**Hand-over after the customer visit**

The customer is a specialist drive maker that sells to machine builders through dealers. It wants a family of three servo motor drives, geared where the speed calls for it: 3,000 of each a year. Dealers swap them on machines in the field, so the faces and shafts below are fixed.

| | Plain | Right-angle | Fast |
|---|---|---|---|
| Torque, rated / peak | 1.6 / 4 N m | 3 / 10 N m | 1.4 / 4 N m |
| Speed | 474 rpm | 133 rpm | 3,000 rpm |
| Supply | 24 V | 24 V | 48 V |
| Radial load at mid-shaft | 350 N | 150 N | 300 N |
| Pilot; threads | 32 mm; four M5 on 40 mm | 26 mm; eight M4 on 38 mm | 28 mm; four M5 on 50 mm |
| Shaft; key | 10 x 31; 3 mm | 10 x 30; 3 mm | 12 x 30; 4 mm |
| Room, without shaft and pilot | 70 across, 170 long | 65 x 100 x 180 | 85 x 155 x 185 |

- The right-angle drive also needs four M4 threads, 34 by 45 mm, on its end away from the motor. It should hold its load with the power off.
- The plain drive is run by an outside controller. The other two carry their own control, read the motor shaft to 0.1 degrees and have two independent stop inputs.
- The fast one takes the cord sets already in use: M12 A-coded for the bus, M16 for signals and power.
- Duty is continuous at rated torque, bolted to aluminium machine frames. Machines are hosed down: IP65.
- One of each must weigh no more than 7.5 kg together, since dealers ship them as a demonstration set.
- Works cost: 420 euros for the three, with the plain one no more than 75.

We are a small-motor works. We cut gears but can't grind their teeth. Assembly is by hand, by people who change between drives during the day, so a piece that fits the wrong way round will be fitted that way.

# The design

I call the plain drive A, the right-angle drive B and the fast drive C.

**1. Power and cost split the family in two.** The outputs are 79 W for A (1.6 N m at 474 rpm), 42 W for B and 440 W for C. A has 75 euros to spend and an outside controller, so it gets a brushed motor with ferrite magnets and no controller. A brushless motor would need a three-phase power stage. B and C need control on board, so they are brushless and share one encoder board and one logic board.

**2. A: six times the motor's torque inside 70 mm.** The armature is 41 mm across and 32 mm long, for about 0.27 N m. Direct drive at the same loading would need a stack six times as long, about 190 mm, against 170 mm for the whole drive. One spur pair of 8 and 54 teeth, module 0.8, puts the axes 24.8 mm apart. With a 63 mm motor and the wheel's tip radius of 22.4 mm, that is 79 mm across. A planetary stage stays coaxial: sun 8, three planets of 19, fixed ring 46, so 1 + 46/8 = 6.75 to 1. At 90% efficiency the motor gives 4 / (6.75 x 0.9) = 0.66 N m at peak.

Each planet pin carries 4 / (3 x 0.0108) = 123 N, 6.8 mm from the carrier. That is 68 MPa in a hardened 5 mm pin. Sun and planets are case-hardened 16MnCr5. Their teeth can't be ground afterwards, so they are thinned by 0.06 mm to leave play for distortion.

**3. A: the shaft load sits outside a short pair of bearings.** Two 6001 bearings, 12 mm between centres, fit in the 30 mm flange. With 350 N acting 15.5 mm in front of the face, the front one carries 350 x 30.5 / 12 = 890 N. At a catalogue rating of 5.1 kN that gives about 6,600 hours at full load. A wider pair would fit the 170 mm, at the cost of a longer flange and shaft; the customer must say whether nine months without a stop are enough or the pair must be widened.

**4. B: a right angle, 30 to 1, that holds at rest.** A bevel pair behind a planetary stage would run more efficiently, but the load would drive it backwards. One single-start worm does the turn and the ratio together: pitch diameter 20 mm, module 1.25, wheel of 30 teeth, centres 28.75 mm. Its lead angle is atan(1.25 / 20) = 3.6 degrees. I estimate 55% efficiency running and 37% from rest, which means friction angles of about 2.9 and 6 degrees. So the worm holds a load that is still, but not one that is already moving.

The worm is hardened steel with polished flanks, since we can't grind them. The wheel is phosphor bronze, throated to wrap round the worm.

**5. B: the worm pushes along the motor shaft.** At 10 N m the thrust is 10 / 0.01875 = 533 N. The front 608 bearing takes it both ways, between shoulders and circlips. The rear 608 floats on a wave washer. The shaft's tip runs in a sintered bush beyond the worm, so the worm doesn't overhang. Starting the peak load takes 10 / (30 x 0.37) = 0.9 N m from the motor.

**6. C: direct drive.** At 3,000 rpm a gear has nothing to do. The rotor is 37 mm across with 60 mm of magnet, so 4 N m is 2T / (pi D² L) = 31 kPa of shear at its surface, and rated torque is 11 kPa. The front 6002 bearing carries 300 x 119 / 94.5 = 378 N. At 5.6 kN that is about 18,000 hours.

**7. C: three round plugs without extra length.** C is 164.8 mm long. Sockets on its back would stand out 23 mm and break the 185 mm limit before a plug is fitted. So the controller box is 140 mm high, and its sockets face forward above the motor. B has room for two low sockets on top of its cover.

**8. Heat leaves through the covers and the mounting.** A soft pad joins each power board to a raised land in its finned cover. B takes 24 V x 4.2 A = 101 W and gives 42 W, so it loses 59 W. C takes 528 W and loses about 88 W.

**9. Water.** O-rings of 1 mm cord lie in bore chamfers at B's and C's joints, which needs no grooves. Flat 1 mm gaskets under the electronics covers are squeezed by a fifth, set by cast lands 0.8 mm high. B and C have shaft seals. A relies on the seals of its front bearing, on liquid sealant at its spigots and on bonded washers under its tie screws.

**10. One way round only.** A's tube has a notch at each end: one places the magnets, the other takes a pin in the rear shield, and so the brushes are timed to the field. Pins let B's shields and cover on one way; without them the square shields would also fit a quarter turn off. For the same reason one screw of C's base stands 2.8 mm off the corner of the square that the others make. B's power socket has an 8 mm hole and its logic socket a 9 mm one, so they can't be swapped. Supply and phase plugs are keyed.

**How the pieces are made**
- A's flange, adapter and shields: 6061-T6, turned from bar. No tools to pay for, which suits the cheapest drive.
- A's tube: S235, turned from drawn tube. It returns the magnets' flux, so its wall round them is 4 mm, for an estimated 1.6 T at most.
- Worm case, side cover, B's shields and cover, C's base and lid: A380, die-cast with draft, then machined. Their ribs, posts and rooms would cost too much milling at 3,000 a year.
- B's and C's housings: 6063-T6 extrusion, sawn and bored.
- C's flange: 6061-T6, turned, then milled square.
- Gears: sun, planets and wheel hobbed, ring broached, worm turned.
- Shafts: 42CrMo4, turned, with ground bearing seats.
- Laminations: stamped from 0.5 mm electrical steel. Insulators, brush holders and caps: moulded PA6-GF30.
- Bought: bearings, seals, magnets, brushes, commutator, sockets, screws and keys.

**Wiring**
- A: two leads pass a grommet to a filter board, which also carries the brush holders.
- B and C: phase leads pass a 15 x 6.5 mm slot in the rear bearing wall, lined by a slit bush. Board-to-board connectors join the three boards.
- One stop input cuts the gate drivers' supply, the other shuts the drivers down.

**Assembly and service**
1. A: build the rear shield with its brushes, stand the armature in it, then add springs and caps. Lower the tube with its magnets, add the front shield and tie screws, then adapter, ring, planets and output flange.
2. B and C: lock the rotor in the front shield or flange, lower the wound housing over it and close the rear. Then come encoder, logic and power boards, and the cover.
3. B's gearbox is built apart, wound onto the worm and held by three M4 screws.
4. On B and C the boards are reached by taking off one cover. A's brushes have soldered pigtails, so changing them is a bench job.

**Check against the brief**
B's brake, its larger front motor bearing, A's shaft seal and the one-way fits still missed below are not yet in the model that follows and must be made before release.
- Room: met for A and C, open for B until its brake and larger bearing have their place. As drawn, A is 63 mm across and 150.5 long with its grommet (limits 70 and 170), B 57 x 89 x 163 with its sockets (65 x 100 x 180), C 75 x 140 x 165 (85 x 155 x 185).
- Faces, keys and cord-set threads: met, with pilots of 32, 26 and 28 mm, threads on 40, 38 and 50 mm and B's end ones at 34 x 45, keys of 3, 3 and 4 mm, sockets M12 and M16. The shafts stand out as asked, B's from the end of its pilot, but steps on A and C and a circlip on B leave a hub 27, 27 and 28 mm of them. B's circlip, which stops the hub, sits 1 mm from the case; 5 mm further out it would leave only 23 mm. C's step stands 1 mm in front of its pilot; inside the pilot it would leave 1.5 mm more, but a hub wider than the 21 mm bore would rub. The customer must say whether 27 mm on A and C and 28 on B are enough. B's output face lies 4.5 mm inside the motor's side, so a plate there must stop short of the motor.
- One way round: met for A's tube, B's shields, cover and sockets, C's base and the keyed plugs. Missed, among others, for A's filter board and the encoder boards, which also fit half a turn off, and for C's two M16 sockets, which fit each other's holes. These need an assembly fixture. To fit one way only, each board needs a pin or an odd screw place, which has to be found among its parts, and one of the M16 sockets needs another thread in the base, in a make that has to be found.
- Mass: 6.65 kg estimated as drawn, against 7.5; open, since B's brake and larger bearing must keep within the 0.85 kg left.
- Position: with a 12-bit sensor chip, one step is 360 / 4,096 = 0.088 degrees; the accuracy is to be tested, B's with the brake's coil on. Such chips often err by more than 0.1 degrees, so a correction table for each drive has to be worked out.
- Torque and speed: missed for B's peak, for which its front motor bearing is too small; the rest is to be tested on 24 and 48 V. B's start at peak puts about 21 A through 0.5 mm² of copper, so it is for seconds only. B's front motor bearing then takes 533 N of thrust, above the 340 N (a quarter of its static rating of 1.37 kN) that is advised for so small a bearing. B's wheel key then presses on the bronze with 10 / 0.006 = 1,667 N over 8 x 1.5 mm, or 139 MPa, not counting the press fit. That is about where cast phosphor bronze yields: the grade must be fixed and the press fit's share worked out, or key and hub lengthened. The bearing must give way to one of at least 4 x (533 + 30) N = 2.25 kN static, the 30 N being the wave washer's push, such as C's 6002 with 2.85 kN; shaft and front shield grow with it, and by how much has to be worked out.
- Radial loads: met for strength, open for A's bearing life, the shortest of the output bearings. B's front output bearing takes 150 x 58 / 32 = 272 N from the load and about 306 N from the teeth at peak, against 1.96 kN static; A's takes 890 N against 2.36 kN, C's 378 N against 2.85 kN. The radial loads alone stress A's shaft most, with 350 x 11.5 / 98 = 41 MPa at its 10 mm step; tripled for the notch, that is 123 MPa against some 300 for 42CrMo4 in reversed bending.
- Continuous duty: to be tested, with the wear of A's brushes and B's wheel. B needs a frame equal to a 300 x 300 x 10 mm aluminium plate, for an estimated 30 K rise; whether the machines offer that is to be asked. In free air it can give rated torque about a third of the time.
- Holding with power off: met for a load at rest (friction angle about 6 degrees, lead angle 3.6), missed for one that is moving or shaken. That needs a brake, which isn't fitted. B must get a spring-applied one on its motor shaft that closes when the power goes or a stop input acts; its size and cost have to be worked out, and its place in what the larger bearing leaves of the 17 mm of spare length.
- IP65: to be tested for B and C, open for A. The seals of its front bearing aren't meant for water jets, so a shaft seal in front of it has to be worked out.
- Stop inputs: wired as two channels; to be tested, once a fault analysis of the logic board they share shows them independent.
- Works cost: not costed, so neither the 420 euros nor A's 75 is shown; parts and hours must be priced, B's brake included. It is served by A's brushed ferrite motor and bar-turned pieces, and by the shared boards.

design.py (build123d, millimetres) builds the pieces and their assembly, and ends with product, the parts list, where each made piece names the folder of its shop programs. Its other words: bodies: what moves as one, the first standing still; joins: how the copies of a body hold; joints: a tree, each at 0 in the pose drawn; couples: gears, screws, belts and cables; springs: their two ends; order: each copy with the way it comes from, and how far; show: about six seconds of the product at work; stands: false if it is held, hung or bolted down; mounted: what a wall, door or bench holds; planet: wheels on a carrier; carries: the load of its use; yearly: how many are made in a year; spec: the ratings, loads, sizes and flows of such a product; drives: what moves each axis; harnesses: wires and cables with their ends, holds and runs, cut to length; tolerances: datums, sizes and fits that matter, by piece. Part 1 of 4:

FILE: design.py
"""Three servo drives: A, a brushed planetary gearmotor; B, a brushless worm gearmotor; C, a brushless direct servo.

In each drive's own frame z runs along the motor toward its output, y is up, and z = 0 is the front face.
Turned outlines are rows of (diameter, z) or (diameter, z, chamfer).
"""
import math
from dataclasses import dataclass
from functools import cache

from build123d import *


PITCH = {2.5: 0.45, 3: 0.5, 4: 0.7, 5: 0.8, 12: 1, 16: 0.75}
CLEAR = {2.5: 2.7, 3: 3.4, 4: 4.5}
DRILL_POINT, MOUTH = 140, 0.3
CENTRE = [(0, 0)]


@dataclass
class Holes:
    """Like holes that go into a face. depth is that of the thread or the full diameter; head is a counterbore, and edge the chamfer of its mouth."""
    face: Plane
    at: list
    d: float
    depth: float
    kind: str = "drilled"
    through: bool = False
    head: tuple = None
    edge: float = 0

    @property
    def core(self):
        return self.d - PITCH[self.d] if self.kind == "tapped" else self.d

    @property
    def drilled_depth(self):
        return self.depth + (2 * PITCH[self.d] if self.kind == "tapped" and not self.through else 0)


def polar(radius, angle):
    return radius * math.cos(math.radians(angle)), radius * math.sin(math.radians(angle))


def circle_of(diameter, count, start=0):
    return [polar(diameter / 2, start + 360 * k / count) for k in range(count)]


def corners_of(width, height):
    return [(sx * width / 2, sy * height / 2) for sx, sy in ((1, 1), (-1, 1), (-1, -1), (1, -1))]


def front(z):
    return Plane.XY.offset(z)


def back(z):
    """A face that looks toward -z; its x is the piece's -x."""
    return Plane((0, 0, z), (-1, 0, 0), (0, 0, -1))


def from_behind(points):
    return [(-x, y) for x, y in points]


A_AT, A_TURN, A_ROLL = (-63, 50, 31.5), 4, -8
B_AT, B_TURN = (-0.5, 0, 57.75), 1.5
C_AT = (178, 26, 37.5)

# ---- Standard parts and shared sizes
BEARINGS = {"608": (8, 22, 7, 12.5), "6000": (10, 26, 8, 15.1), "6001": (12, 28, 8, 17.1), "6002": (15, 32, 9, 20.4)}  # bore, outside, width, inner ring
JOURNAL_GRIP, JOURNAL_BAND = 0.005, "js5"  # over the bearing's bore, as a k5 seat; the bearings have C3 play for it
JOURNAL = {bore: bore + JOURNAL_GRIP for bore, *_ in BEARINGS.values()}
SHAFT_CLIPS = {8: (7.6, 0.8, 1.5), 10: (9.6, 1, 1.3), 12: (11.5, 1, 1.8), 15: (14.3, 1, 2.2)}  # DIN 471: groove, thickness, width
BORE_CLIPS = {22: (23, 1, 2.5), 28: (29.4, 1.2, 2.9), 32: (33.7, 1.2, 3.2)}  # DIN 472
CAP_HEADS = {2.5: (4.5, 2), 3: (5.5, 2.5), 4: (7, 3)}  # ISO 4762: head, key
DRAFT, CORE_DRAFT, STOCK = 1, 2, 0.5
PRESS, SLIP, BOND = 0.03, 0.03, 0.06  # on the diameter
SOFT_GRIP, WIDE_SLIP = 0.16, 0.08  # plastics and rubber in drilled holes; large spigots
SHEET, SLEEVE_WALL, INSULATOR_T, LABEL_T = 0.5, 0.2, 1, 0.2
GASKET_T, GASKET_GAP = 1, 0.8  # cast lands stop the covers at a fifth of squeeze
WAVE_GAP, WAVE_STRIP = 1.5, 0.25  # the washers are 2.8 high when free
CORD, CORD_CHAMFER = 1, 1.4  # O-rings lie in the chamfer of a bore
SEAL_LEAD = 0.4
SEALING_WASHER = (7, 4.5, 1)  # under the screws whose holes lead inside
KEYWAY_DEPTH, KEY_GRIP = {3: 1.8, 4: 2.5}, 0.02  # DIN 6885, P9


def shaft_groove(d, z):
    """Rows, going down, of the groove for a circlip that stands on z, above a journal."""
    groove, thick, _ = SHAFT_CLIPS[d]
    return [(d, z + thick + 0.1), (groove, z + thick + 0.1), (groove, z), (JOURNAL[d], z)]


def bore_groove(d, z):
    """Rows, going up, of the groove for a circlip that hangs under z."""
    groove, thick, _ = BORE_CLIPS[d]
    return [(d, z - thick - 0.1), (groove, z - thick - 0.1), (groove, z), (d, z)]


def bush(outside, bore, length, chamfer=0.3):
    return [(bore, length, chamfer), (outside, length, chamfer), (outside, 0, chamfer), (bore, 0, chamfer)]


def seal_seat(seal, mouth):
    """Rows, from the mouth down, of a DIN 3760 seat with its 30 degree lead-in and its shoulder."""
    _, d, width = seal
    return [(d + 2 * SEAL_LEAD, mouth), (d, mouth - SEAL_LEAD / math.tan(math.radians(30))), (d, mouth - width)]


def key_screw_hole(m, skin, housing_z):
    """The thread in a housing's underside for the screw that keys the stator"""
    underside = Plane((0, -skin, m.top - m.length / 2 - housing_z), (1, 0, 0), (0, -1, 0))
    return Holes(underside, [(0, 0)], KEY_SCREW[0], skin - m.outside / 2 + 0.2, "tapped", True)


@dataclass
class Brushless:
    """The active parts of a brushless motor; top is the z of the stack's front face."""
    outside: float
    bore: float
    yoke: float
    teeth: int
    tooth: float
    sheets: int
    top: float
    coil: tuple  # (radius, half width) at its inner and outer end
    poles: int
    core: float
    seat: float
    rings: int

    @property
    def length(self):
        return self.sheets * SHEET

    @property
    def rotor(self):
        return self.bore - 2 * AIR_GAP

    @property
    def neck(self):
        """The housing's bore in front of the shoulder that the stack stands on."""
        return self.outside - 2 * STATOR_SHOULDER

    @property
    def magnets_z(self):
        return self.top - self.rings * MAGNET_RING_L

    @property
    def collar(self):
        """Diameter and z of the shaft's collar, which the core is pressed up to."""
        return self.seat + 2, self.top + CORE_LIP + CORE_FLANGE

    @property
    def lead_ring(self):
        """Radius of the ring that joins the coils, and the z of its back from the stack's rear face."""
        return (self.coil[0][0] + self.coil[1][0]) / 2, -(self.coil[1][1] - self.tooth / 2 + INSULATOR_T + 1)


AIR_GAP, TOOTH_TIP, SLOT_MOUTH = 0.5, 1.5, 2.2
STATOR_SHOULDER, STATOR_NOTCH, NOTCH_ANGLE, KEY_SCREW = 0.5, (4.1, 1.2), -90, (4, 4)  # a set screw from below keys the stack by its notch
MAGNET_RING_L, CORE_LIP, CORE_FLANGE = 20, 1.5, 2.5

# ---- Drive A: gearhead
A_HEAD_D, A_MOTOR_D = 52, 63
A_FLANGE_L, A_RING_L, A_ADAPTER_L, A_SHIELD_L, A_TUBE_L = 30, 18, 10.5, 8.5, 72
A_RING_Z = -A_FLANGE_L - A_RING_L
A_SHIELD_Z = A_RING_Z - A_ADAPTER_L
A_TUBE_Z = A_SHIELD_Z - A_SHIELD_L - A_TUBE_L
A_PILOT_D, A_PILOT_L, A_SHAFT_L = 32, 2.5, 31
A_REGISTER, A_SPIGOT_L, A_RECESS, A_MOTOR_PILOT = 49.5, 1.5, 1.7, 25
A_MODULE, SUN_TEETH, PLANET_TEETH, RING_TEETH, SHIFT, BACKLASH = 0.8, 8, 19, 46, 0.4, 0.06
SUN_D, SUN_L, SUN_SHANK, PLANET_D, PLANET_L, PLANET_Z, RING_TIP_D = 8.4, 15, (4, 12), 16.1, 13, -45, 35.5
A_RATIO = 1 + RING_TEETH / SUN_TEETH
PLANETS, ORBIT_D, PIN_D, PIN_L = 3, A_MODULE * (SUN_TEETH + PLANET_TEETH), 5, 20
A_OUT_BEARINGS, A_COLLAR, CARRIER_Z, CARRIER_T = (-7, -19), (15, -21), -31.7, 8.7
A_KEY, A_KEY_Z, A_KEY_ANGLE = (3, 20), 18, -20
A_FLANGE = [(25, A_PILOT_L, 0.3), (A_PILOT_D, A_PILOT_L, 0.5), (A_PILOT_D, 0), (A_HEAD_D, 0, 0.5), (A_HEAD_D, -A_FLANGE_L, 0.3),
            (A_REGISTER - SLIP, -A_FLANGE_L), (A_REGISTER - SLIP, -A_FLANGE_L - A_SPIGOT_L, 0.3), (36, -A_FLANGE_L - A_SPIGOT_L, 0.3),
            (36, -22), (28, -22, 0.5), *bore_groove(28, A_OUT_BEARINGS[1]), (28, 1), (25, 1)]
A_MOUNT = Holes(front(0), circle_of(40, 4, 45), 5, 10, "tapped")
A_BOLTS = circle_of(44, 4)
A_FLANGE_BOLTS = Holes(front(0), A_BOLTS, CLEAR[3], A_FLANGE_L + A_SPIGOT_L, through=True, head=(6.2, 4.5))
RING_BLANK = [(RING_TIP_D, A_RING_L - A_RECESS), (A_REGISTER, A_RING_L - A_RECESS), (A_REGISTER, A_RING_L, 0.3), (A_HEAD_D, A_RING_L, 0.2),
              (A_HEAD_D, 0, 0.2), (A_REGISTER, 0, 0.3), (A_REGISTER, A_RECESS), (RING_TIP_D, A_RECESS)]
RING_BOLTS = Holes(front(A_RING_L - A_RECESS), A_BOLTS, CLEAR[3], A_RING_L - 2 * A_RECESS, through=True)
A_ADAPTER = [(A_MOTOR_PILOT, A_SPIGOT_L, 0.3), (A_REGISTER - SLIP, A_SPIGOT_L, 0.3), (A_REGISTER - SLIP, 0), (55, 0), (A_MOTOR_D, -2.5),
             (A_MOTOR_D, -A_ADAPTER_L, 0.4), (A_MOTOR_PILOT, -A_ADAPTER_L, 0.5)]
A_MOTOR_BOLTS = circle_of(36, 4, 45)
A_ADAPTER_BOLTS = Holes(front(A_SPIGOT_L), A_MOTOR_BOLTS, CLEAR[4], A_ADAPTER_L + A_SPIGOT_L, through=True, head=(7.5, 7))
A_ADAPTER_THREADS = Holes(front(A_SPIGOT_L), A_BOLTS, 3, A_ADAPTER_L + A_SPIGOT_L, "tapped", True)
A_OUT_SHAFT = [(0, A_SHAFT_L), (10, A_SHAFT_L, 0.6), (10, 4), (12, 4, 0.4), *shaft_groove(12, 1), (JOURNAL[12], A_OUT_BEARINGS[1]),
               (A_COLLAR[0], A_OUT_BEARINGS[1], 0.2), (*A_COLLAR, 0.2), (12 + PRESS, A_COLLAR[1]), (12 + PRESS, -31.5, 0.5), (0, -31.5)]
A_SHAFT_HOLE = Holes(front(A_SHAFT_L), [(0, 0)], 4, 8, "tapped")
CARRIER_L = A_COLLAR[1] - CARRIER_Z
CARRIER = [(12, CARRIER_L, 0.5), (16, CARRIER_L, 0.3), (16, CARRIER_T), (33, CARRIER_T, 0.3), (33, 0, 0.3), (12, 0, 0.3)]
PIN_PLACES = circle_of(ORBIT_D, PLANETS)
PIN_SUNK = PLANET_Z + PIN_L - CARRIER_Z
PIN_STOPS = Holes(back(0), from_behind(PIN_PLACES), 2.5, CARRIER_T, through=True, head=(PIN_D - 0.2, PIN_SUNK))  # vented floors for the pins
CARRIER_PINS = Holes(back(0), from_behind(PIN_PLACES), PIN_D - 0.02, PIN_SUNK - 0.55, "reamed", True)
A_SPACER, SHAFT_SPACER = bush(27.9, 24, 4), bush(15, 12.1, 4)
SUN_BLANK = [(0, SUN_L), (SUN_D, SUN_L, 0.4), (SUN_D, 0), (SUN_SHANK[0] + 0.015, 0), (SUN_SHANK[0] + 0.015, -SUN_SHANK[1], 0.4), (0, -SUN_SHANK[1])]
PLANET_BLANK = bush(PLANET_D, PIN_D + SLIP, PLANET_L)
THRUST_WASHER = (35, 20, 1)

# ---- Drive A: motor
# The tube's 4 mm wall returns the magnets' flux at under 1.6 T; behind them it is bored wider for the brush gear
A_TUBE_BORE, BRUSH_ROOM_D, BRUSH_ROOM_L = 55, 57, 18
A_TIE_CIRCLE = 49
A_TIES = circle_of(A_TIE_CIRCLE, 2, 90)
A_FRONT_SHIELD = [(16, 2, 0.3), (A_MOTOR_PILOT - SLIP, 2, 0.4), (A_MOTOR_PILOT - SLIP, 0), (A_MOTOR_D, 0, 0.4), (A_MOTOR_D, -A_SHIELD_L, 0.3),
                  (A_TUBE_BORE - SLIP, -A_SHIELD_L), (A_TUBE_BORE - SLIP, -11, 0.4), (22, -11, 0.5), (22, -3.5), (16, -3.5)]
A_FRONT_THREADS = Holes(front(0), A_MOTOR_BOLTS + A_TIES, 4, 11, "tapped", True)
A_REAR_SPIGOT = 2
A_REAR_SHIELD = [(0, -6.8), (16, -6.8), (16, -5 - WAVE_GAP), (22, -5 - WAVE_GAP), (22, A_REAR_SPIGOT, 0.5), (BRUSH_ROOM_D - WIDE_SLIP, A_REAR_SPIGOT, 0.4),
                 (BRUSH_ROOM_D - WIDE_SLIP, 0), (A_MOTOR_D, 0, 0.3), (A_MOTOR_D, -A_SHIELD_L, 1), (0, -A_SHIELD_L)]
GROMMET_AT, GROMMET_D, HOLDER_EAR = (8, -17), 9, (21, 7)
A_CARD_SCREWS = corners_of(2 * HOLDER_EAR[0], 2 * HOLDER_EAR[1])
A_REAR_TIES = Holes(back(-A_SHIELD_L), A_TIES, CLEAR[4], A_SHIELD_L + A_REAR_SPIGOT, through=True, head=(7.5, 5))
A_REAR_OUTLET = Holes(back(-A_SHIELD_L), from_behind([GROMMET_AT]), GROMMET_D, A_SHIELD_L + A_REAR_SPIGOT, through=True)
SPACER_SEAT = (5.1, 1)
A_REAR_THREADS = Holes(front(A_REAR_SPIGOT), A_CARD_SCREWS, 2.5, 6.5, "tapped", head=SPACER_SEAT)
A_TUBE = [(A_TUBE_BORE, A_TUBE_L, 0.4), (A_MOTOR_D, A_TUBE_L, 0.4), (A_MOTOR_D, 0, 0.4), (BRUSH_ROOM_D, 0, 0.4),
          (BRUSH_ROOM_D, BRUSH_ROOM_L), (A_TUBE_BORE, BRUSH_ROOM_L, 0.5)]
# The tube has a notch at each end on the middle of a pole: the rear one takes a pin of the brushes' shield, the front one the lug of the magnets' cage
TIMING_AT, TIMING_PIN, TIMING_PIN_SUNK, TIMING_NOTCH = (BRUSH_ROOM_D / 2, 0), (3, 8), 5, (3.1, 5)
TIMING_HOLE = Holes(front(A_REAR_SPIGOT), [TIMING_AT], TIMING_PIN[0], A_REAR_SPIGOT + TIMING_PIN_SUNK, through=True)
TIMING_NOTCHES = [Holes(front(A_TUBE_L), [(A_TUBE_BORE / 2, 0)], *TIMING_NOTCH, through=True),
                  Holes(back(0), from_behind([TIMING_AT]), *TIMING_NOTCH, through=True)]
A_MOTOR_BEARINGS = (-69, -144)
BONDED_JOURNAL = 7.975  # slides into the rear bearing, which lies behind the brushes, with retaining compound
ARMATURE_END = PLANET_Z + PLANET_L - SUN_L
ARMATURE_D, ARMATURE_HUB, ARMATURE_SLOTS, ARMATURE_TOOTH, ARMATURE_SHEETS, ARMATURE_Z = 41, 19, 12, 2.9, 64, -113
ARMATURE_L, ARMATURE_BORE, WINDING_HEAD = ARMATURE_SHEETS * SHEET, 10, 8
ARMATURE_SEAT, ARMATURE_COLLAR = ARMATURE_BORE + PRESS, 12  # pack and commutator are pressed up to the collar between them
ARMATURE_SHAFT = [(d, z - ARMATURE_END, *edge) for d, z, *edge in (
    (0, ARMATURE_END), (JOURNAL[8], ARMATURE_END, 0.4), (JOURNAL[8], A_MOTOR_BEARINGS[0]), (ARMATURE_SEAT, A_MOTOR_BEARINGS[0], 0.3), (ARMATURE_SEAT, ARMATURE_Z),
    (ARMATURE_COLLAR, ARMATURE_Z, 0.2), (ARMATURE_COLLAR, ARMATURE_Z - WINDING_HEAD, 0.2), (ARMATURE_SEAT, ARMATURE_Z - WINDING_HEAD),
    (ARMATURE_SEAT, A_MOTOR_BEARINGS[1] + 7, 0.3), (BONDED_JOURNAL, A_MOTOR_BEARINGS[1] + 7), (BONDED_JOURNAL, A_MOTOR_BEARINGS[1], 0.5), (0, A_MOTOR_BEARINGS[1]))]
SUN_SEAT = Holes(front(0), [(0, 0)], SUN_SHANK[0], SUN_SHANK[1] + 1.5, "reamed")
FERRITE_ARC, FERRITE_L = 135, 42  # of a high-coercivity grade, which keeps its field through a start or stall on the full supply
FERRITE_Z = ARMATURE_Z - (FERRITE_L - ARMATURE_L) / 2
CAGE_Z, CAGE_WALL, CAGE_FINGER, CAGE_EYE = -69.7, 1.6, (19.6, 12), 5
COMMUTATOR_D, COMMUTATOR_L = 18, 13
CARD_D, CARD_HOLE, CARD_SPACER, BOARD_T = 55, 21, 3, 1.6
CARD_Z = A_TUBE_Z + A_REAR_SPIGOT + CARD_SPACER
BRUSH_W, BRUSH_H, BRUSH_END, BRUSH_PLAY, SPRING_END, PIGTAIL_X = 5, 7, 18, 0.15, 25, 16.2
HOLDER_FROM, HOLDER_END, HOLDER_WALL, HOLDER_FOOT = 11.3, 26.1, 1.4, 2  # the commutator's hooks pass the holders when the armature is knocked back
HOLDER_H = BRUSH_H + BRUSH_PLAY + HOLDER_WALL
CAP_BACK, CAP_ARM, CAP_BARB, CAP_CATCH = (26.7, 27.9), 0.9, (1.6, 0.4), 18.5
WIRE_HOLE = 1.6
PIGTAIL_PADS, LEAD_PADS = [(13.5, 10), (-13.5, -10)], [(GROMMET_AT[0], GROMMET_AT[1] + y) for y in (2.4, -2.4)]
SPRING_D, SPRING_WIRE, SPRING_COILS, SPRING_FREE = 4.4, 0.3, 7, 17  # 1.5 N, or 42 kPa, on a new brush

# ---- Board stack of B and C, from the face of the encoder board
ENCODER_BOARD, ENCODER_SCREWS, ENCODER_GAP, SENSOR_GAP = (31, 20), [(12, 0), (-12, 0)], 5, 2.8
LOGIC_BOARD, BOARD_CORNER, STACK_SCREWS, STANDOFF_L = 45, 7, corners_of(37, 22), 12
LOGIC_DROP = BOARD_T + ENCODER_GAP
POWER_DROP = LOGIC_DROP + BOARD_T + STANDOFF_L + BOARD_T
ENCODER_LINK, POWER_LINK, LINK_PITCH = ((0, 5.5), 3, 90), ((-18, 0), 8, 0), 1.27  # place, rows, turn
PHASE_NOTCH, POST_D, STUD_L, RECEPTACLE_H, LINK_PLAY = (17, 8), 5.5, 6, 3.4, 0.3
PAD_T, PAD_GAP = 2, 1.5
SIGNAL_PLUG, BUS_PLUG = (-4.5, 17.5), (11.4, 17.5)  # on the logic board
SIGNALS = ["IN1", "IN2", "IN3", "IN4", "AIN1", "AIN2", "GND", "OUT1", "OUT2", "OUT3", "OUT4", "STO1", "STO1_RETURN", "STO2", "STO2_RETURN"]
SIGNAL_PLUG_PINS = [*SIGNALS[7:11], *SIGNALS[4:7], *SIGNALS[:4], *SIGNALS[11:]]
BUS_LINES = ["GND", "CANH", "CANL"]
LEAD_SLOT, LEAD_BUSH = (15, 6.5), (0.8, 5)  # the phase plug passes the slot before the slit bush goes in; the bush's wall and length
SENSOR_MAGNET, MAGNET_SUNK = (6, 2.5), 0.8  # the seat only centres the magnet, since steel round it shunts its field

# ---- Drive B: motor
B_SIDE, B_CORNER = 57, 3
B_FRONT_L, B_HOUSING_L, B_REAR_L, B_COVER_L = 15, 26, 22.7, 42
B_REAR_Z = -B_FRONT_L - B_HOUSING_L
B_COVER_Z = B_REAR_Z - B_REAR_L - GASKET_GAP
B_MOTOR = Brushless(51, 26, 3.5, 6, 7, 39, -18, ((15, 8.3), (19.3, 9.3)), 4, 20, 10, 1)
B_PILOT_D, B_PILOT_L, B_SPIGOT_L, B_ROOM_D, B_BOSS_D = 27, 4, 2.8, 46.5, 27.5
B_BEARINGS, B_ENCODER_Z = (-9, -53.5), -62
B_TIES = corners_of(47, 47)
B_CASE_SCREWS = circle_of(46, 4)[:3]
B_FRONT_TIES = Holes(front(0), B_TIES, CLEAR[3], B_FRONT_L, through=True, head=(6, 3.6))
B_FRONT_THREADS = Holes(front(0), B_CASE_SCREWS, 4, 7.2, "tapped")
B_CASE_BOSS = (7.5, -10.2)  # diameter and end of the bosses round those threads, 1 short of the coils
B_FRONT_BORE = [(23, -11.5), (22, -11), *bore_groove(22, B_BEARINGS[0]), (22, -2), (16, -2), (16, B_PILOT_L)]
B_INPUT_SEAL, B_OUTPUT_SEAL, SEAL_DIMPLES = (8, 18, 4), (10, 22, 6), (17, 6)
B_INPUT_SEAT = seal_seat(B_INPUT_SEAL, B_PILOT_L)
B_KEY_HOLE = key_screw_hole(B_MOTOR, B_SIDE / 2 - 0.3, B_REAR_Z)
B_COVER_PIN, B_COVER_PIN_AT, B_COVER_PIN_SUNK = (2, 12), (25.7, 19.2), 5  # lets the cover on one way round only
SHIELD_PIN_AT, SHIELD_PIN_BOSS = (16, 24.5), 6.4  # pins like the cover's let each shield on one way round only
B_FRONT_PIN_HOLE = Holes(back(-B_FRONT_L), from_behind([SHIELD_PIN_AT]), B_COVER_PIN[0], B_COVER_PIN_SUNK)
B_HOUSING_PIN_HOLES = [Holes(face, places, 2.5, B_COVER_PIN[1] - B_COVER_PIN_SUNK + 1)
                       for face, places in ((front(B_HOUSING_L), [SHIELD_PIN_AT]), (back(0), from_behind([SHIELD_PIN_AT])))]
B_REAR_BORE = [(16, -17), (16, B_BEARINGS[1] - B_REAR_Z - WAVE_GAP), (22, B_BEARINGS[1] - B_REAR_Z - WAVE_GAP), (22, -5), (23, -4.5)]
B_WEB, B_CORNER_WEB, B_LEAD_AT = (-11, -14), -7, (0, -18.3)
B_REAR_HOLES = [Holes(back(-B_REAR_L), B_TIES, 3, B_REAR_L + B_CORNER_WEB, "tapped", True),
                Holes(back(-B_REAR_L), from_behind([B_COVER_PIN_AT]), B_COVER_PIN[0], B_COVER_PIN_SUNK),
                Holes(front(0), [SHIELD_PIN_AT], B_COVER_PIN[0], B_COVER_PIN_SUNK),
                Holes(back(B_ENCODER_Z - B_REAR_Z), ENCODER_SCREWS, 2.5, 5.2, "tapped"),
                Holes(back(B_ENCODER_Z - LOGIC_DROP - B_REAR_Z), STACK_SCREWS, 2.5, 5.5, "tapped")]
RIB_PITCH, RIB_GROOVES, RIB_DEPTH, LOUVRES = 4.2, 9, 2, (-4, -20.5)
B_COVER_ROOM, B_COVER_FLOOR, B_COVER_SEAT, B_FIN_L, B_CORNER_BOSS = 49, -37, -32.8, 3, 7.5
B_LAND, B_LAND_R = (2, 4), 36.6
B_PAD, B_PAD_Y = (28, 9), -11.5
B_SOCKET_X, B_SOCKET_Z, B_SOCKET_SEAT, B_SOCKET_D, B_SOCKET_IN = 7, -30.5, 25.8, 13, 4
B_SOCKET_NECKS = (8, 9)  # power and logic, which can't be swapped
B_POWER_PINS, B_LOGIC_PINS = circle_of(4, 2), circle_of(6, 12, 15) + circle_of(2.2, 3)
B_COVER_SCREWS = Holes(front(0), B_TIES, CLEAR[3], -B_COVER_SEAT, through=True)
B_COVER_KEY = Holes(front(0), [B_COVER_PIN_AT], 2.5, B_COVER_PIN[1] - B_COVER_PIN_SUNK)
B_SOCKET_HOLES = [Holes(Plane((0, 28, B_SOCKET_Z), (1, 0, 0), (0, 1, 0)), [(x, 0)], neck, 5, through=True, head=(13.2, 28 - B_SOCKET_SEAT))
                  for x, neck in zip((-B_SOCKET_X, B_SOCKET_X), B_SOCKET_NECKS)]
B_WIRE_NOTCH = (-0.6, 14.4)  # corner of the power board's notch
RATING_LABEL, TYPE_LABEL = (32, 22), (48, 14)

# ---- Drive B: worm gearbox
B_MODULE, WHEEL_TEETH, WORM_PITCH_D, WORM_L, WORM_BORE, WHEEL_W, WORM_PLAY = 1.25, 30, 20, 16, 7, 10, 0.1
WORM_LEAD = math.pi * B_MODULE
LEAD_ANGLE = math.degrees(math.atan(B_MODULE / WORM_PITCH_D))
WORM_ROOT_D = WORM_PITCH_D - 2.5 * B_MODULE
WORM_ROOT_W = WORM_LEAD / 2 + WORM_PLAY - 2.5 * B_MODULE * math.tan(math.radians(20))
CENTRES, WHEEL_Z = (WORM_PITCH_D + B_MODULE * WHEEL_TEETH) / 2, 29
WHEEL_PLANE = Plane((0, -CENTRES, WHEEL_Z), (0, 1, 0), (-1, 0, 0))  # z along the output shaft, x toward the worm
CASE_FLANGE_D, CASE_FLANGE_T, CASE_PAD = 62, 4.2, (11, 6)
DOME, DOME_END, DOME_BLEND, COLLAR = (16.5, 15), 51.5, 3, (18.5, 7.5)
BARREL_D, EAR_D, EAR_SEAT_D, EARS = 51.6, 8.4, 10, corners_of(33, 43)
CASE_FACE, CASE_BOSS, CASE_OPEN, CASE_REGISTER, CASE_FLOOR = 24, (26, 27), -21, 45, 19
BOSS_RELIEF = (32, 0.3)  # round the h8 boss, so that a plate lies flat on the bolting face
B_OUTPUT_SEAT = seal_seat(B_OUTPUT_SEAL, CASE_BOSS[1])
RAIL, RAIL_SPAN, RAIL_Z, RAIL_POCKET = (43, 9.6, 8.6), (34, 45), 56.5, (22, 5.6, 6)
FOOT, FOOT_SPAN, FOOT_DROP = (37, 6.4), 45.5, 29
EAR_CORE_ENDS = (15, 10, 10, 10)  # from the parting
TIP_BUSH, TIP_BUSH_Z = (10, 6, 10), 38.5  # ISO 2795
CASE_WHEEL_BORES = [[(CASE_REGISTER + 2 * CORD_CHAMFER, CASE_OPEN), (CASE_REGISTER, CASE_OPEN + CORD_CHAMFER), (CASE_REGISTER, CASE_OPEN + 5.5)],
                    [(27, 11), (26, 11.5), (26, 20), (20, 20), (20, CASE_BOSS[1])]]
CASE_WORM_BORES = [[(B_PILOT_D + 2 * CORD_CHAMFER, 0), (B_PILOT_D, CORD_CHAMFER), (B_PILOT_D, B_PILOT_L + 0.5)],
                   [(TIP_BUSH[0], TIP_BUSH_Z - 0.5), (TIP_BUSH[0], TIP_BUSH_Z + TIP_BUSH[2])]]
CASE_FLANGE_HOLES = Holes(back(0), B_CASE_SCREWS, CLEAR[4], CASE_PAD[1], through=True)
CASE_FACE_HOLES = [Holes(WHEEL_PLANE.offset(CASE_FACE), circle_of(38, 8), 4, 6, "tapped"), Holes(WHEEL_PLANE.offset(CASE_FACE - 1), EARS, 4, 7, "tapped")]
CASE_COVER_HOLES = Holes(Plane(WHEEL_PLANE.offset(CASE_OPEN).origin, (0, 1, 0), (1, 0, 0)), EARS, 4, 9, "tapped")
CASE_RAIL_HOLES = Holes(Plane((0, -CENTRES, RAIL_Z), (1, 0, 0), (0, 0, 1)), corners_of(*RAIL_SPAN), 4, 7, "tapped")
SIDE_COVER_T, SIDE_EAR_T, SIDE_SPIGOT_L = 4, 2.5, 5
SIDE_COVER_BORE = [(18, -0.5), (18, 0.65), (26, 0.65), (26, 8.5), (27, 9)]
SHIM = (25.9, 19, 0.3)  # picked from 0.1 to 0.5 for 0.05 of end play
SIDE_COVER_HOLES = Holes(front(0), EARS, CLEAR[4], SIDE_EAR_T, through=True)
B_OUT_BEARINGS, B_SHAFT_END, B_RING_AT = (12, -20), 57, CASE_BOSS[1] + 1
B_KEY, B_KEY_Z, WHEEL_KEY, WHEEL_KEY_Z, B_KEY_ANGLE = (3, 18), 45.5, (4, 12), -1.5, 120
B_OUT_SHAFT = [(0, B_SHAFT_END), (10, B_SHAFT_END, 0.7), *shaft_groove(10, B_RING_AT), (JOURNAL[10], 12), (14.5, 12, 0.3), (14.5, WHEEL_W / 2, 0.3),
               (12 + 0.02, WHEEL_W / 2), (12 + 0.02, -12, 0.3), (JOURNAL[10], -12), (JOURNAL[10], -20, 0.5), (0, -20)]
B_SHAFT_HOLE = Holes(front(B_SHAFT_END), [(0, 0)], 4, 8, "tapped")
THROAT_D, WHEEL_D, WHEEL_HOB_D = B_MODULE * (WHEEL_TEETH + 2), 41.8, WORM_PITCH_D + 2.5 * B_MODULE  # the hob is the worm's like, with longer tips
WHEEL_HUB_Z, WHEEL_KEYWAY_TO = -7.9, 7.8
WHEEL_BLANK = [(12, WHEEL_W / 2, 0.5), (WHEEL_D, WHEEL_W / 2, 0.2), (WHEEL_D, -WHEEL_W / 2, 0.2), (22, -WHEEL_W / 2), (22, WHEEL_HUB_Z, 0.4), (12, WHEEL_HUB_Z, 0.3)]
WORM_BLANK = [(d, z - WORM_L / 2, c) for d, z, c in bush(WORM_PITCH_D + 2 * B_MODULE, WORM_BORE, WORM_L, 0.4)]


def sensor_end(d, encoder_z):
    """Last rows of a rotor shaft: the recess for the sensor magnet"""
    end, seat = encoder_z + SENSOR_GAP + SENSOR_MAGNET[1] - MAGNET_SUNK, SENSOR_MAGNET[0] + 0.1
    return [(d, end, 0.3), (seat, end), (seat, end + MAGNET_SUNK), (0, end + MAGNET_SUNK)]


def core_seat(m, bearing_z, grip):
    """Rows of a rotor shaft's collar and the seat behind it"""
    return [(m.collar[0], bearing_z, 0.3), (*m.collar, 0.2), (m.seat + grip, m.collar[1])]


# The worm slides on over a pilot and is pressed, with under 8 kN, only on a 10 mm land; the cone behind it leads the seal's lip on
WORM_PILOT, WORM_LAND, WORM_LAND_L, WORM_STOP_Z, LIP_CONE_L = WORM_BORE - 0.01, WORM_BORE + 0.025, 10, WHEEL_Z - WORM_L / 2 + 0.4, 0.85
TIP_STEP_Z = TIP_BUSH_Z - 1
B_ROTOR_SHAFT = [(0, 48), (TIP_BUSH[1] - 0.05, 48, 0.5), (TIP_BUSH[1] - 0.05, TIP_STEP_Z), (WORM_PILOT, TIP_STEP_Z, 0.15), (WORM_PILOT, WORM_STOP_Z + WORM_LAND_L),
                 (WORM_LAND, WORM_STOP_Z + WORM_LAND_L), (WORM_LAND, WORM_STOP_Z), (8, WORM_STOP_Z - LIP_CONE_L), *shaft_groove(8, -2), (JOURNAL[8], B_BEARINGS[0]),
                 *core_seat(B_MOTOR, B_BEARINGS[0], 0.02), (B_MOTOR.seat + 0.02, B_BEARINGS[1] + 7, 0.3), (JOURNAL[8], B_BEARINGS[1] + 7), *sensor_end(JOURNAL[8], B_ENCODER_Z)]

# ---- Drive C
C_SIDE, C_CORNER_D, C_FLANGE_L, C_HOUSING_L, C_BASE_L = 75, 92, 10, 111, 11
C_BASE_Z = -C_FLANGE_L - C_HOUSING_L
C_LID_Z = C_BASE_Z - C_BASE_L - GASKET_GAP
C_CROWN, C_SHOULDER = 37.3, (27, 36)  # the housing's sides are slightly crowned
C_MOTOR = Brushless(66, 38, 4, 12, 5, 120, -28, ((21, 5.4), (27.5, 7)), 8, 31, 18, 3)
C_BOSS_D, C_BOSS_L, C_SPIGOT_L, C_SHAFT_L = 28, 2, 4, 30
C_BEARINGS, C_ENCODER_Z = (-14, -108.5), -118
C_TIES = corners_of(53, 53)
C_BASE_TIES = [(28.5, 24.5), *C_TIES[1:]]  # the odd place lets the base on one way round only
C_FRONT_EDGE, C_REAR_EDGE = 0.5, 0.3  # the flange's edges are broken all round
C_FLANGE = [(21, C_BOSS_L, 0.5), (C_BOSS_D, C_BOSS_L, 0.5), (C_BOSS_D, 0), (C_CORNER_D, 0, C_FRONT_EDGE), (C_CORNER_D, -C_FLANGE_L, C_REAR_EDGE),
            (C_MOTOR.neck - WIDE_SLIP, -C_FLANGE_L), (C_MOTOR.neck - WIDE_SLIP, -C_FLANGE_L - C_SPIGOT_L, 0.5), (40, -C_FLANGE_L - C_SPIGOT_L), (40, -17, 0.3), (32, -17, 0.5),
            *bore_groove(32, C_BEARINGS[0]), (32, -5), (27, -5), (27, -3.5), (21, -3.5)]
C_MOUNT = Holes(front(0), circle_of(50, 4), 5, 9, "tapped")
C_FLANGE_TIES = Holes(front(0), C_TIES, CLEAR[4], C_FLANGE_L, through=True, head=(7.5, 5.5), edge=MOUTH)
C_HOUSING_THREADS = [Holes(front(C_HOUSING_L), C_TIES, 4, 10, "tapped"), Holes(back(0), from_behind(C_BASE_TIES), 4, 10, "tapped")]
C_KEY_HOLE = key_screw_hole(C_MOTOR, C_CROWN, C_BASE_Z)
C_KEY, C_KEY_Z, C_KEY_ANGLE = (4, 20), 17, 25
C_SHAFT = [(0, C_SHAFT_L), (12, C_SHAFT_L, 0.7), (12, C_BOSS_L + 1), (15, C_BOSS_L + 1, 0.6), *shaft_groove(15, -5), (JOURNAL[15], C_BEARINGS[0]), *core_seat(C_MOTOR, C_BEARINGS[0], PRESS),
           (C_MOTOR.seat + PRESS, C_BEARINGS[1] + 9, 0.4), (JOURNAL[15], C_BEARINGS[1] + 9), *sensor_end(JOURNAL[15], C_ENCODER_Z)]
C_SHAFT_HOLE = Holes(front(C_SHAFT_L), [(0, 0)], 5, 10, "tapped")
BOX_H, BOX_CORNER, BOX_WALL, PLATE_Z, BASE_FLOOR = 140, 6, 3, 5, 3.5
BOX_Y = (BOX_H - C_SIDE) / 2
CUP_D, CUP_ROOM_D, CUP_L, C_LEAD_AT = 64.5, 59, 10, (0, -24)
C_REAR_BORE = [(17, CUP_L - BOX_WALL), (17, C_BEARINGS[1] - C_BASE_Z - WAVE_GAP), (32, C_BEARINGS[1] - C_BASE_Z - WAVE_GAP), (32, 21), (33, 21.5)]
LID_SCREWS, LID_BOSS_D = [(x, y) for x in (-31.5, 31.5) for y in (-32, 15.2, 96.5)], 6.8
LID_LAND, LID_LANDS = (1, 12), [(x, y) for x in (-36.9, 36.9) for y in (-25, 11, 90)]
BUS_AT, SIGNAL_AT, POWER_AT, EARTH_AT, LIGHT_AT = (0, 88), (-20, 65.5), (19, 51), (26, 94.5), (24, 77)
BUS_PINS, SIGNAL_PINS, C_POWER_PINS = circle_of(5, 4, 45) + [(0, 0)], circle_of(8.8, 12, 15) + circle_of(3.6, 3), circle_of(5.6, 3, -90)
SOCKET_THREAD_L, SOCKET_IN, SOCKET_HEXAGON, SOCKET_KEY = 5, 6, (2.5, 6.5), (1.5, 0.8)


@dataclass
class Socket:
    """A round panel connector; its coupling thread runs from the body to the plain nose, and its tail has the same thread."""
    thread: float
    body: tuple  # diameter, and the z of its end
    flats: float
    length: float
    nose: float
    cavity: tuple  # diameter and depth
    pins: list
    pin_d: float


# The coupling threads are those of the cord sets: M12 x 1, A-coded, to IEC 61076-2-101, and M16 x 0.75 to IEC 61076-2-106
BUS_SOCKET = Socket(12, (14.5, 12), 17, 21, 2, (8.3, 9), BUS_PINS, 1)
SIGNAL_SOCKET = Socket(16, (17, 12), 20, 23, 3, (11.5, 7.5), SIGNAL_PINS, 1)
POWER_SOCKET = Socket(16, (16, 9), 19, 23, 3, (10, 7.5), C_POWER_PINS, 2.5)
C_POWER_BOARD, C_BOARD_POSTS = (54, -16, 96.5), [(-23.5, 76), (-23.5, 40.5), (23.5, 40.5)]  # width, from y, to y
C_WIRE_NOTCH = (9, 80.5)  # corner of the power board's notch
BASE_FRONT_HOLES = [Holes(front(PLATE_Z), [SIGNAL_AT, POWER_AT], 16, SOCKET_THREAD_L, "tapped", True),
                    Holes(front(PLATE_Z), [BUS_AT], 12, SOCKET_THREAD_L, "tapped", True),
                    Holes(front(PLATE_Z), [EARTH_AT], 4, 5, "tapped"),
                    Holes(front(PLATE_Z), [LIGHT_AT], 2.5, BOX_WALL, through=True)]
BASE_FLANK_HOLE = Holes(Plane((-C_SIDE / 2, 15, -3.5), (0, 0, 1), (-1, 0, 0)), CENTRE, 4, 2.5)
BASE_REAR_HOLES = [Holes(back(-BASE_FLOOR), from_behind(C_BASE_TIES), CLEAR[4], BASE_FLOOR, through=True),
                   Holes(back(-C_BASE_L), LID_SCREWS, 3, 7, "tapped"),
                   Holes(back(C_ENCODER_Z - C_BASE_Z), ENCODER_SCREWS, 2.5, 5.2, "tapped"),
                   Holes(back(C_ENCODER_Z - LOGIC_DROP - C_BASE_Z), STACK_SCREWS, 2.5, 5.5, "tapped"),
                   Holes(back(C_ENCODER_Z - LOGIC_DROP - BOARD_T - C_BASE_Z), from_behind(C_BOARD_POSTS), 2.5, 6.8, "tapped")]
LID_L, LID_STEP_L, LID_STEP_Y, STEP_BLEND, LID_FLOOR, LID_WALL = 32, 20, 91, 2, 10, 2.5
FIN_PITCH, FIN_GAP, FIRST_GAP_Y, OPEN_GAPS, SHUT_GAPS = 6.8, (3.6, 4.9), 73, 6, 10
LID_HOLES = Holes(front(0), LID_SCREWS, CLEAR[3], 13, through=True)
LID_WELL_Y, LID_WELL = 27.2, 21.5  # room for the link capacitors and the phase plug, under the closed fins
C_PAD, C_PAD_Y = (42, 9), 33


# ======================================================================== features

def broken(rows):
    """(radius, z) points of a turned outline, with its chamfers."""
    points = [Vector(row[0] / 2, row[1]) for row in rows]
    out = []
    for k, (row, p) in enumerate(zip(rows, points)):
        out += [p + (points[n % len(points)] - p).normalized() * row[2] for n in (k - 1, k + 1)] if len(row) > 2 else [p]
    return [(p.X, p.Y) for p in out]


def half_section(rows):
    with BuildSketch(Plane.XZ) as sketch:
        with BuildLine():
            Polyline(*broken(rows), close=True)
        make_face()
    return sketch.sketch


def bore(rows, plane=Plane.XY):
    """Cuts a stepped bore about the plane's z from the piece being built."""
    section = half_section([(0, rows[0][1]), *rows, (0, rows[-1][1])])
    revolve(plane * section, Axis(plane.origin, plane.z_dir), mode=Mode.SUBTRACT)


def drill(*patterns):
    """Cuts patterns of holes from the piece being built."""
    for h in patterns:
        if h.head:
            rows = [(h.head[0] + 2 * h.edge, 0), (h.head[0], -h.edge)] if h.edge else [(h.head[0], STOCK)]
            rows += [(h.head[0], -h.head[1]), (h.d, -h.head[1])]
        else:
            rows = [(h.d, 0)] if h.kind == "drilled" else [(h.d + 2 * MOUTH, 0), (h.d, -MOUTH)]
        rows += [(h.d, -h.depth)]
        if h.drilled_depth > h.depth:
            rows += [(h.core, -h.depth), (h.core, -h.drilled_depth)]
        point = 0 if h.through else h.core / 2 / math.tan(math.radians(DRILL_POINT / 2))
        with BuildPart(mode=Mode.PRIVATE) as hole:
            revolve(half_section([(0, rows[0][1]), *rows, (0, -h.drilled_depth - point)]), Axis.Z)
        add([h.face.location * Pos(x, y) * hole.part for x, y in h.at], mode=Mode.SUBTRACT)


def cones(points, d, tip, root, mode=Mode.ADD, draft=CORE_DRAFT, plane=Plane.XY):
    """Drafted round bosses or cores: d across at z = tip, growing toward z = root."""
    wide = d + 2 * abs(root - tip) * math.tan(math.radians(draft))
    with BuildPart(mode=Mode.PRIVATE) as cone:
        revolve(half_section([(0, tip), (d, tip), (wide, root), (0, root)]), Axis.Z)
    add([plane.location * Pos(x, y) * cone.part for x, y in points], mode=mode)


def block(size, corner, tip, root, at=(0, 0), mode=Mode.ADD, draft=CORE_DRAFT, plane=Plane.XY):
    """A drafted block or pocket with round corners: size at z = tip, growing toward z = root (shrinking, if draft is negative)."""
    grow = abs(root - tip) * math.tan(math.radians(draft))
    ends = []
    for z, more in ((tip, 0), (root, grow)):
        with BuildSketch(plane.offset(z), mode=Mode.PRIVATE) as end, Locations(at):
            RectangleRounded(size[0] + 2 * more, size[1] + 2 * more, corner + more)
        ends.append(end.sketch)
    loft(ends, ruled=True, mode=mode)


def spigot_cut(d, face, tip):
    """Turns a cast face and the spigot that stands on it, with a lead-in."""
    way = math.copysign(1, tip - face)
    rows = [(d, face), (2 * d, face), (2 * d, tip + way), (d - 3, tip + way), (d, tip - way * 0.5)]
    revolve(half_section(rows), Axis.Z, mode=Mode.SUBTRACT)


def keyway(key, z, shaft_d):
    """Cuts a DIN 6885 keyway on the +x side."""
    with BuildSketch(Plane.YZ.offset(shaft_d / 2 - KEYWAY_DEPTH[key[0]]), mode=Mode.PRIVATE) as slot, Locations((0, z)):
        SlotOverall(key[1] - KEY_GRIP, key[0] - KEY_GRIP, rotation=90)
    extrude(slot.sketch, key[0], mode=Mode.SUBTRACT)


def lead_slot(place, top, bottom):
    """Cuts the slot for the phase leads through a shield's web."""
    with BuildSketch(front(bottom), mode=Mode.PRIVATE) as slot, Locations(place):
        SlotOverall(*LEAD_SLOT)
    extrude(slot.sketch, top - bottom, mode=Mode.SUBTRACT)


def flank(module, teeth, shift, thinned, root_d, tip_d):
    """(radius, angle) up one flank of a 20 degree involute tooth that is centred on angle 0."""
    pitch_r, pressure = module * teeth / 2, math.radians(20)
    base = pitch_r * math.cos(pressure)
    involute = lambda a: math.tan(a) - a
    half = (module * (math.pi / 2 + 2 * shift * math.tan(pressure)) - thinned) / 2 / pitch_r + involute(pressure)
    start = max(base, root_d / 2)
    radii = [start + (tip_d / 2 - start) * (k / 4) ** 1.4 for k in range(5)]
    return [(r, math.degrees(half - involute(math.acos(base / r)))) for r in radii]


def hobbed_flank(module, teeth, shift, thinned, tip_d):
    """The same, from the root that a hob leaves."""
    root = module * (teeth / 2 - 1.25 + shift)
    side = flank(module, teeth, shift, thinned, 2 * root + 0.9 * module, tip_d)
    return [(root, 180 / teeth - math.degrees(0.4 / teeth)), (root + 0.3 * module, side[0][1])] + side


def ring_flank():
    """A flank of one of the ring gear's gaps."""
    return flank(A_MODULE, RING_TEETH, -SHIFT, -BACKLASH, RING_TIP_D - 0.2, A_MODULE * (RING_TEETH + 2.5 - 2 * SHIFT))


def gear_sketch(side, teeth):
    with BuildSketch() as sketch:
        with BuildLine():
            for k in range(teeth):
                at = 360 * k / teeth
                for way in (-1, 1):
                    points = [polar(r, at + way * a) for r, a in side]
                    if len(points) > 5:
                        Polyline(*points[:-4])
                    Spline(*points[-5:])
                Line(polar(side[-1][0], at - side[-1][1]), polar(side[-1][0], at + side[-1][1]))
                Line(polar(side[0][0], at + side[0][1]), polar(side[0][0], at + 360 / teeth - side[0][1]))
        make_face()
    return sketch.sketch


def turned(rows, *patterns):
    with BuildPart() as piece:
        revolve(half_section(rows), Axis.Z)
        drill(*patterns)
    return piece.part


def tube(outside, inside, length):
    with BuildPart() as piece:
        with BuildSketch():
            Circle(outside / 2)
            Circle(inside / 2, mode=Mode.SUBTRACT)
        extrude(amount=length)
    return piece.part


def arc_segment(outside, inside, length, angle):
    with BuildPart() as piece:
        section = half_section([(inside, 0), (outside, 0), (outside, length), (inside, length)])
        revolve(section.rotate(Axis.Z, -angle / 2), Axis.Z, angle)
    return piece.part


# ======================================================================== drive A

def make_a_output_flange():
    return turned(A_FLANGE, A_MOUNT, A_FLANGE_BOLTS)


def make_ring_gear():
    with BuildPart() as piece:
        revolve(half_section(RING_BLANK), Axis.Z)
        extrude(gear_sketch(ring_flank(), RING_TEETH), A_RING_L, dir=(0, 0, 1), mode=Mode.SUBTRACT)
        drill(RING_BOLTS)
    return piece.part


def make_sun_gear():
    with BuildPart() as piece:
        revolve(half_section(SUN_BLANK), Axis.Z)
        teeth = gear_sketch(hobbed_flank(A_MODULE, SUN_TEETH, SHIFT, BACKLASH, SUN_D + 0.1), SUN_TEETH)
        extrude(teeth, SUN_L, both=True, mode=Mode.INTERSECT)
    return piece.part


def make_planet_gear():
    with BuildPart() as piece:
        revolve(half_section(PLANET_BLANK), Axis.Z)
        teeth = gear_sketch(hobbed_flank(A_MODULE, PLANET_TEETH, -SHIFT, BACKLASH, PLANET_D + 0.1), PLANET_TEETH)
        extrude(teeth, PLANET_L, both=True, mode=Mode.INTERSECT)
    return piece.part


def make_planet_carrier():
    return turned(CARRIER, PIN_STOPS, CARRIER_PINS)


def make_a_output_shaft():
    with BuildPart() as piece:
        revolve(half_section(A_OUT_SHAFT), Axis.Z)
        drill(A_SHAFT_HOLE)
        keyway(A_KEY, A_KEY_Z, 10)
    return piece.part


def make_bearing_spacer():
    return turned(A_SPACER)

def make_shaft_spacer():
    return turned(SHAFT_SPACER)


def make_gearhead_adapter():
    return turned(A_ADAPTER, A_ADAPTER_BOLTS, A_ADAPTER_THREADS)


def make_a_front_shield():
    return turned(A_FRONT_SHIELD, A_FRONT_THREADS)


def make_a_rear_shield():
    return turned(A_REAR_SHIELD, A_REAR_TIES, A_REAR_OUTLET, A_REAR_THREADS, TIMING_HOLE)


def make_a_motor_tube():
    return turned(A_TUBE, *TIMING_NOTCHES)


def make_magnet_cage():
    """A ring that the magnets are pushed up to, with fingers in the gaps between them, an eye round each tie screw and, on +y, a lug for the tube's notch"""
    ring, lug = CAGE_Z - FERRITE_Z - FERRITE_L, CAGE_Z - A_TUBE_Z - A_TUBE_L + TIMING_NOTCH[1]
    outside, half, length = A_TUBE_BORE - BOND, CAGE_FINGER[0] / 2, ring + CAGE_FINGER[1]
    with BuildPart() as room:
        cones(CENTRE, outside - 2 * CAGE_WALL, 0, -length, draft=0.6)
        cones(circle_of(A_TIE_CIRCLE, 2), CAGE_EYE + 2 * CAGE_WALL, 0, -ring, Mode.SUBTRACT, -DRAFT)
    with BuildPart() as piece:
        cones(CENTRE, outside, 0, -length, draft=-0.6)
        cones([(0, A_TUBE_BORE / 2)], TIMING_NOTCH[0] - 0.1, 0, -lug, draft=-DRAFT)
        add(room.part, mode=Mode.SUBTRACT)
        for place in circle_of(A_TIE_CIRCLE + CAGE_EYE, 2):
            block((2 * CAGE_EYE, CAGE_EYE), 2.4, 0, -length, place, Mode.SUBTRACT, DRAFT)
        with BuildSketch(Plane.YZ):
            Polygon((half, -ring), (half - 0.2, -length), (outside, -length), (outside, -ring), align=None)
            mirror(about=Plane.YZ)
        extrude(amount=outside, both=True, mode=Mode.SUBTRACT)
        split(bisect_by=Plane((0, 0.6 - outside / 2, 0), z_dir=(0, 1, 0.011)))  # a flat for the gate's stub
    return piece.part


def make_armature_shaft():
    return turned(ARMATURE_SHAFT, SUN_SEAT)


def armature_slots(liner=0.0):
    with BuildSketch() as slots:
        Circle(ARMATURE_D / 2 - TOOTH_TIP - liner)
        Circle(ARMATURE_HUB / 2 + liner, mode=Mode.SUBTRACT)
        with PolarLocations(ARMATURE_D / 4, ARMATURE_SLOTS):
            Rectangle(ARMATURE_D / 2, ARMATURE_TOOTH + 2 * liner, mode=Mode.SUBTRACT)
    return slots.sketch


def armature_openings():
    with BuildSketch() as openings:
        add(armature_slots())
        with PolarLocations(ARMATURE_D / 2 - TOOTH_TIP, ARMATURE_SLOTS, 180 / ARMATURE_SLOTS):
            Rectangle(2 * TOOTH_TIP + 0.6, SLOT_MOUTH)
    return openings.sketch


def make_armature_lamination():
    with BuildPart() as piece:
        with BuildSketch():
            Circle(ARMATURE_D / 2)
            Circle(ARMATURE_BORE / 2, mode=Mode.SUBTRACT)
            add(armature_openings(), mode=Mode.SUBTRACT)
        extrude(amount=SHEET)
    return piece.part


def make_armature_winding():
    """The copper in the slots and a head at each end; the rear head reaches the commutator's hooks."""
    with BuildPart() as piece:
        extrude(armature_slots(0.6), ARMATURE_L)
        for z, way in ((0, -1), (ARMATURE_L, 1)):
            revolve(half_section([(16, z), (37.5, z), (37.5, z + way * WINDING_HEAD, 4), (16, z + way * WINDING_HEAD, 1)]), Axis.Z)
    return piece.part


def make_commutator():
    with BuildPart() as piece:
        revolve(half_section([(10, 0), (COMMUTATOR_D, 0, 0.8), (COMMUTATOR_D, COMMUTATOR_L - 2), (21, COMMUTATOR_L - 2), (21, COMMUTATOR_L), (10, COMMUTATOR_L)]), Axis.Z)
        with PolarLocations(COMMUTATOR_D / 2 + 1, ARMATURE_SLOTS, 180 / ARMATURE_SLOTS):
            Box(3.6, 0.4, 2 * COMMUTATOR_L, mode=Mode.SUBTRACT)
    return piece.part


def make_brush():
    with BuildPart() as piece:
        with BuildSketch():
            Rectangle(BRUSH_END, BRUSH_W, align=(Align.MIN, Align.CENTER))
            Circle(COMMUTATOR_D / 2, mode=Mode.SUBTRACT)
        extrude(amount=BRUSH_H)
    return piece.part


def holder_body():
    with BuildPart() as body:
        block((HOLDER_END - HOLDER_FROM, BRUSH_W + 0.2 + 2 * HOLDER_WALL), 0.5, HOLDER_H, 0, ((HOLDER_FROM + HOLDER_END) / 2, 0), draft=3.5)
        block((CAP_BARB[0] + 0.4, BRUSH_W + 0.4), 0.1, HOLDER_H - CAP_BARB[1] - 0.1, HOLDER_H, (CAP_CATCH - CAP_BARB[0] / 2 - 0.2, 0), Mode.SUBTRACT)
    return body.part


def make_brush_holder():
    """A channel that the filter board closes, with a window for the pigtail; the spring goes in from behind once the armature stands."""
    low = (Align.MIN, Align.CENTER, Align.MIN)
    height = BRUSH_H + BRUSH_PLAY
    with BuildPart() as piece:
        add(holder_body())
        with BuildSketch(), Locations((HOLDER_EAR[0], 0)):
            SlotCenterToCenter(2 * HOLDER_EAR[1], 6, rotation=90)
            with GridLocations(1, 2 * HOLDER_EAR[1], 1, 2):
                Circle(CLEAR[2.5] / 2, mode=Mode.SUBTRACT)
        extrude(amount=HOLDER_FOOT)
        block((2 * HOLDER_END, BRUSH_W + BRUSH_PLAY), 0.2, height, 0, (HOLDER_END, 0), Mode.SUBTRACT, 0.6)
        with Locations((HOLDER_FROM + 1, BRUSH_W / 2 + 1, 0)):
            Box(BRUSH_END - HOLDER_FROM - 1.2, 3, height, align=low, mode=Mode.SUBTRACT)
    return piece.part


def make_brush_cap():
    """Plugs the back of a holder and snaps into its roof; the tube then stands close behind it"""
    (near, far), (barb_l, barb_h), arm = CAP_BACK, CAP_BARB, HOLDER_H + 0.05
    with BuildPart() as piece:
        with BuildSketch():
            Polygon((SPRING_END, 0.1), (far, 0.1), (far, arm + CAP_ARM), (CAP_CATCH - barb_l, arm + CAP_ARM), (CAP_CATCH - barb_l, arm + 0.2),
                    (CAP_CATCH - 0.4, HOLDER_H - barb_h), (CAP_CATCH, HOLDER_H - barb_h), (CAP_CATCH, arm), (near, arm), (near, BRUSH_H), (SPRING_END, BRUSH_H), align=None)
        extrude(amount=BRUSH_W / 2 - 0.05, both=True)
    return piece.part


def make_brush_spring():
    return tube(SPRING_D, SPRING_D - 2 * SPRING_WIRE, SPRING_END - BRUSH_END)


def make_filter_board():
    with BuildPart() as piece:
        with BuildSketch():
            Circle(CARD_D / 2)
            Circle(CARD_HOLE / 2, mode=Mode.SUBTRACT)
            with Locations(*circle_of(CARD_D, 2, 90)):
                SlotOverall(12, 6, rotation=90, mode=Mode.SUBTRACT)
            with Locations(*A_CARD_SCREWS):
                Circle(CLEAR[2.5] / 2, mode=Mode.SUBTRACT)
            with Locations(*PIGTAIL_PADS, *LEAD_PADS):
                Circle(WIRE_HOLE / 2, mode=Mode.SUBTRACT)
        extrude(amount=BOARD_T)
    return piece.part


def make_grommet():
    """Its two holes, which grip and seal the leads, are drawn as one"""
    top = A_SHIELD_L + A_REAR_SPIGOT
    return turned([(4.7, 3), (7.6, 7), (7.6, top + 1.2), (GROMMET_D, top + 1.2), (GROMMET_D + 1.2, top), (GROMMET_D + SOFT_GRIP, top),
                   (GROMMET_D + SOFT_GRIP, 0), (12, 0), (12, -3, 1), (4.7, -3)])


# ======================================================================== brushless motors

def stator_slots(m):
    with BuildSketch() as slots:
        Circle(m.outside / 2 - m.yoke)
        Circle(m.bore / 2 + TOOTH_TIP, mode=Mode.SUBTRACT)
        with PolarLocations(m.outside / 4, m.teeth, NOTCH_ANGLE):
            Rectangle(m.outside / 2, m.tooth, mode=Mode.SUBTRACT)
        with PolarLocations(m.bore / 2 + TOOTH_TIP / 2, m.teeth, NOTCH_ANGLE + 180 / m.teeth):
            Rectangle(2 * TOOTH_TIP, SLOT_MOUTH)
    return slots.sketch
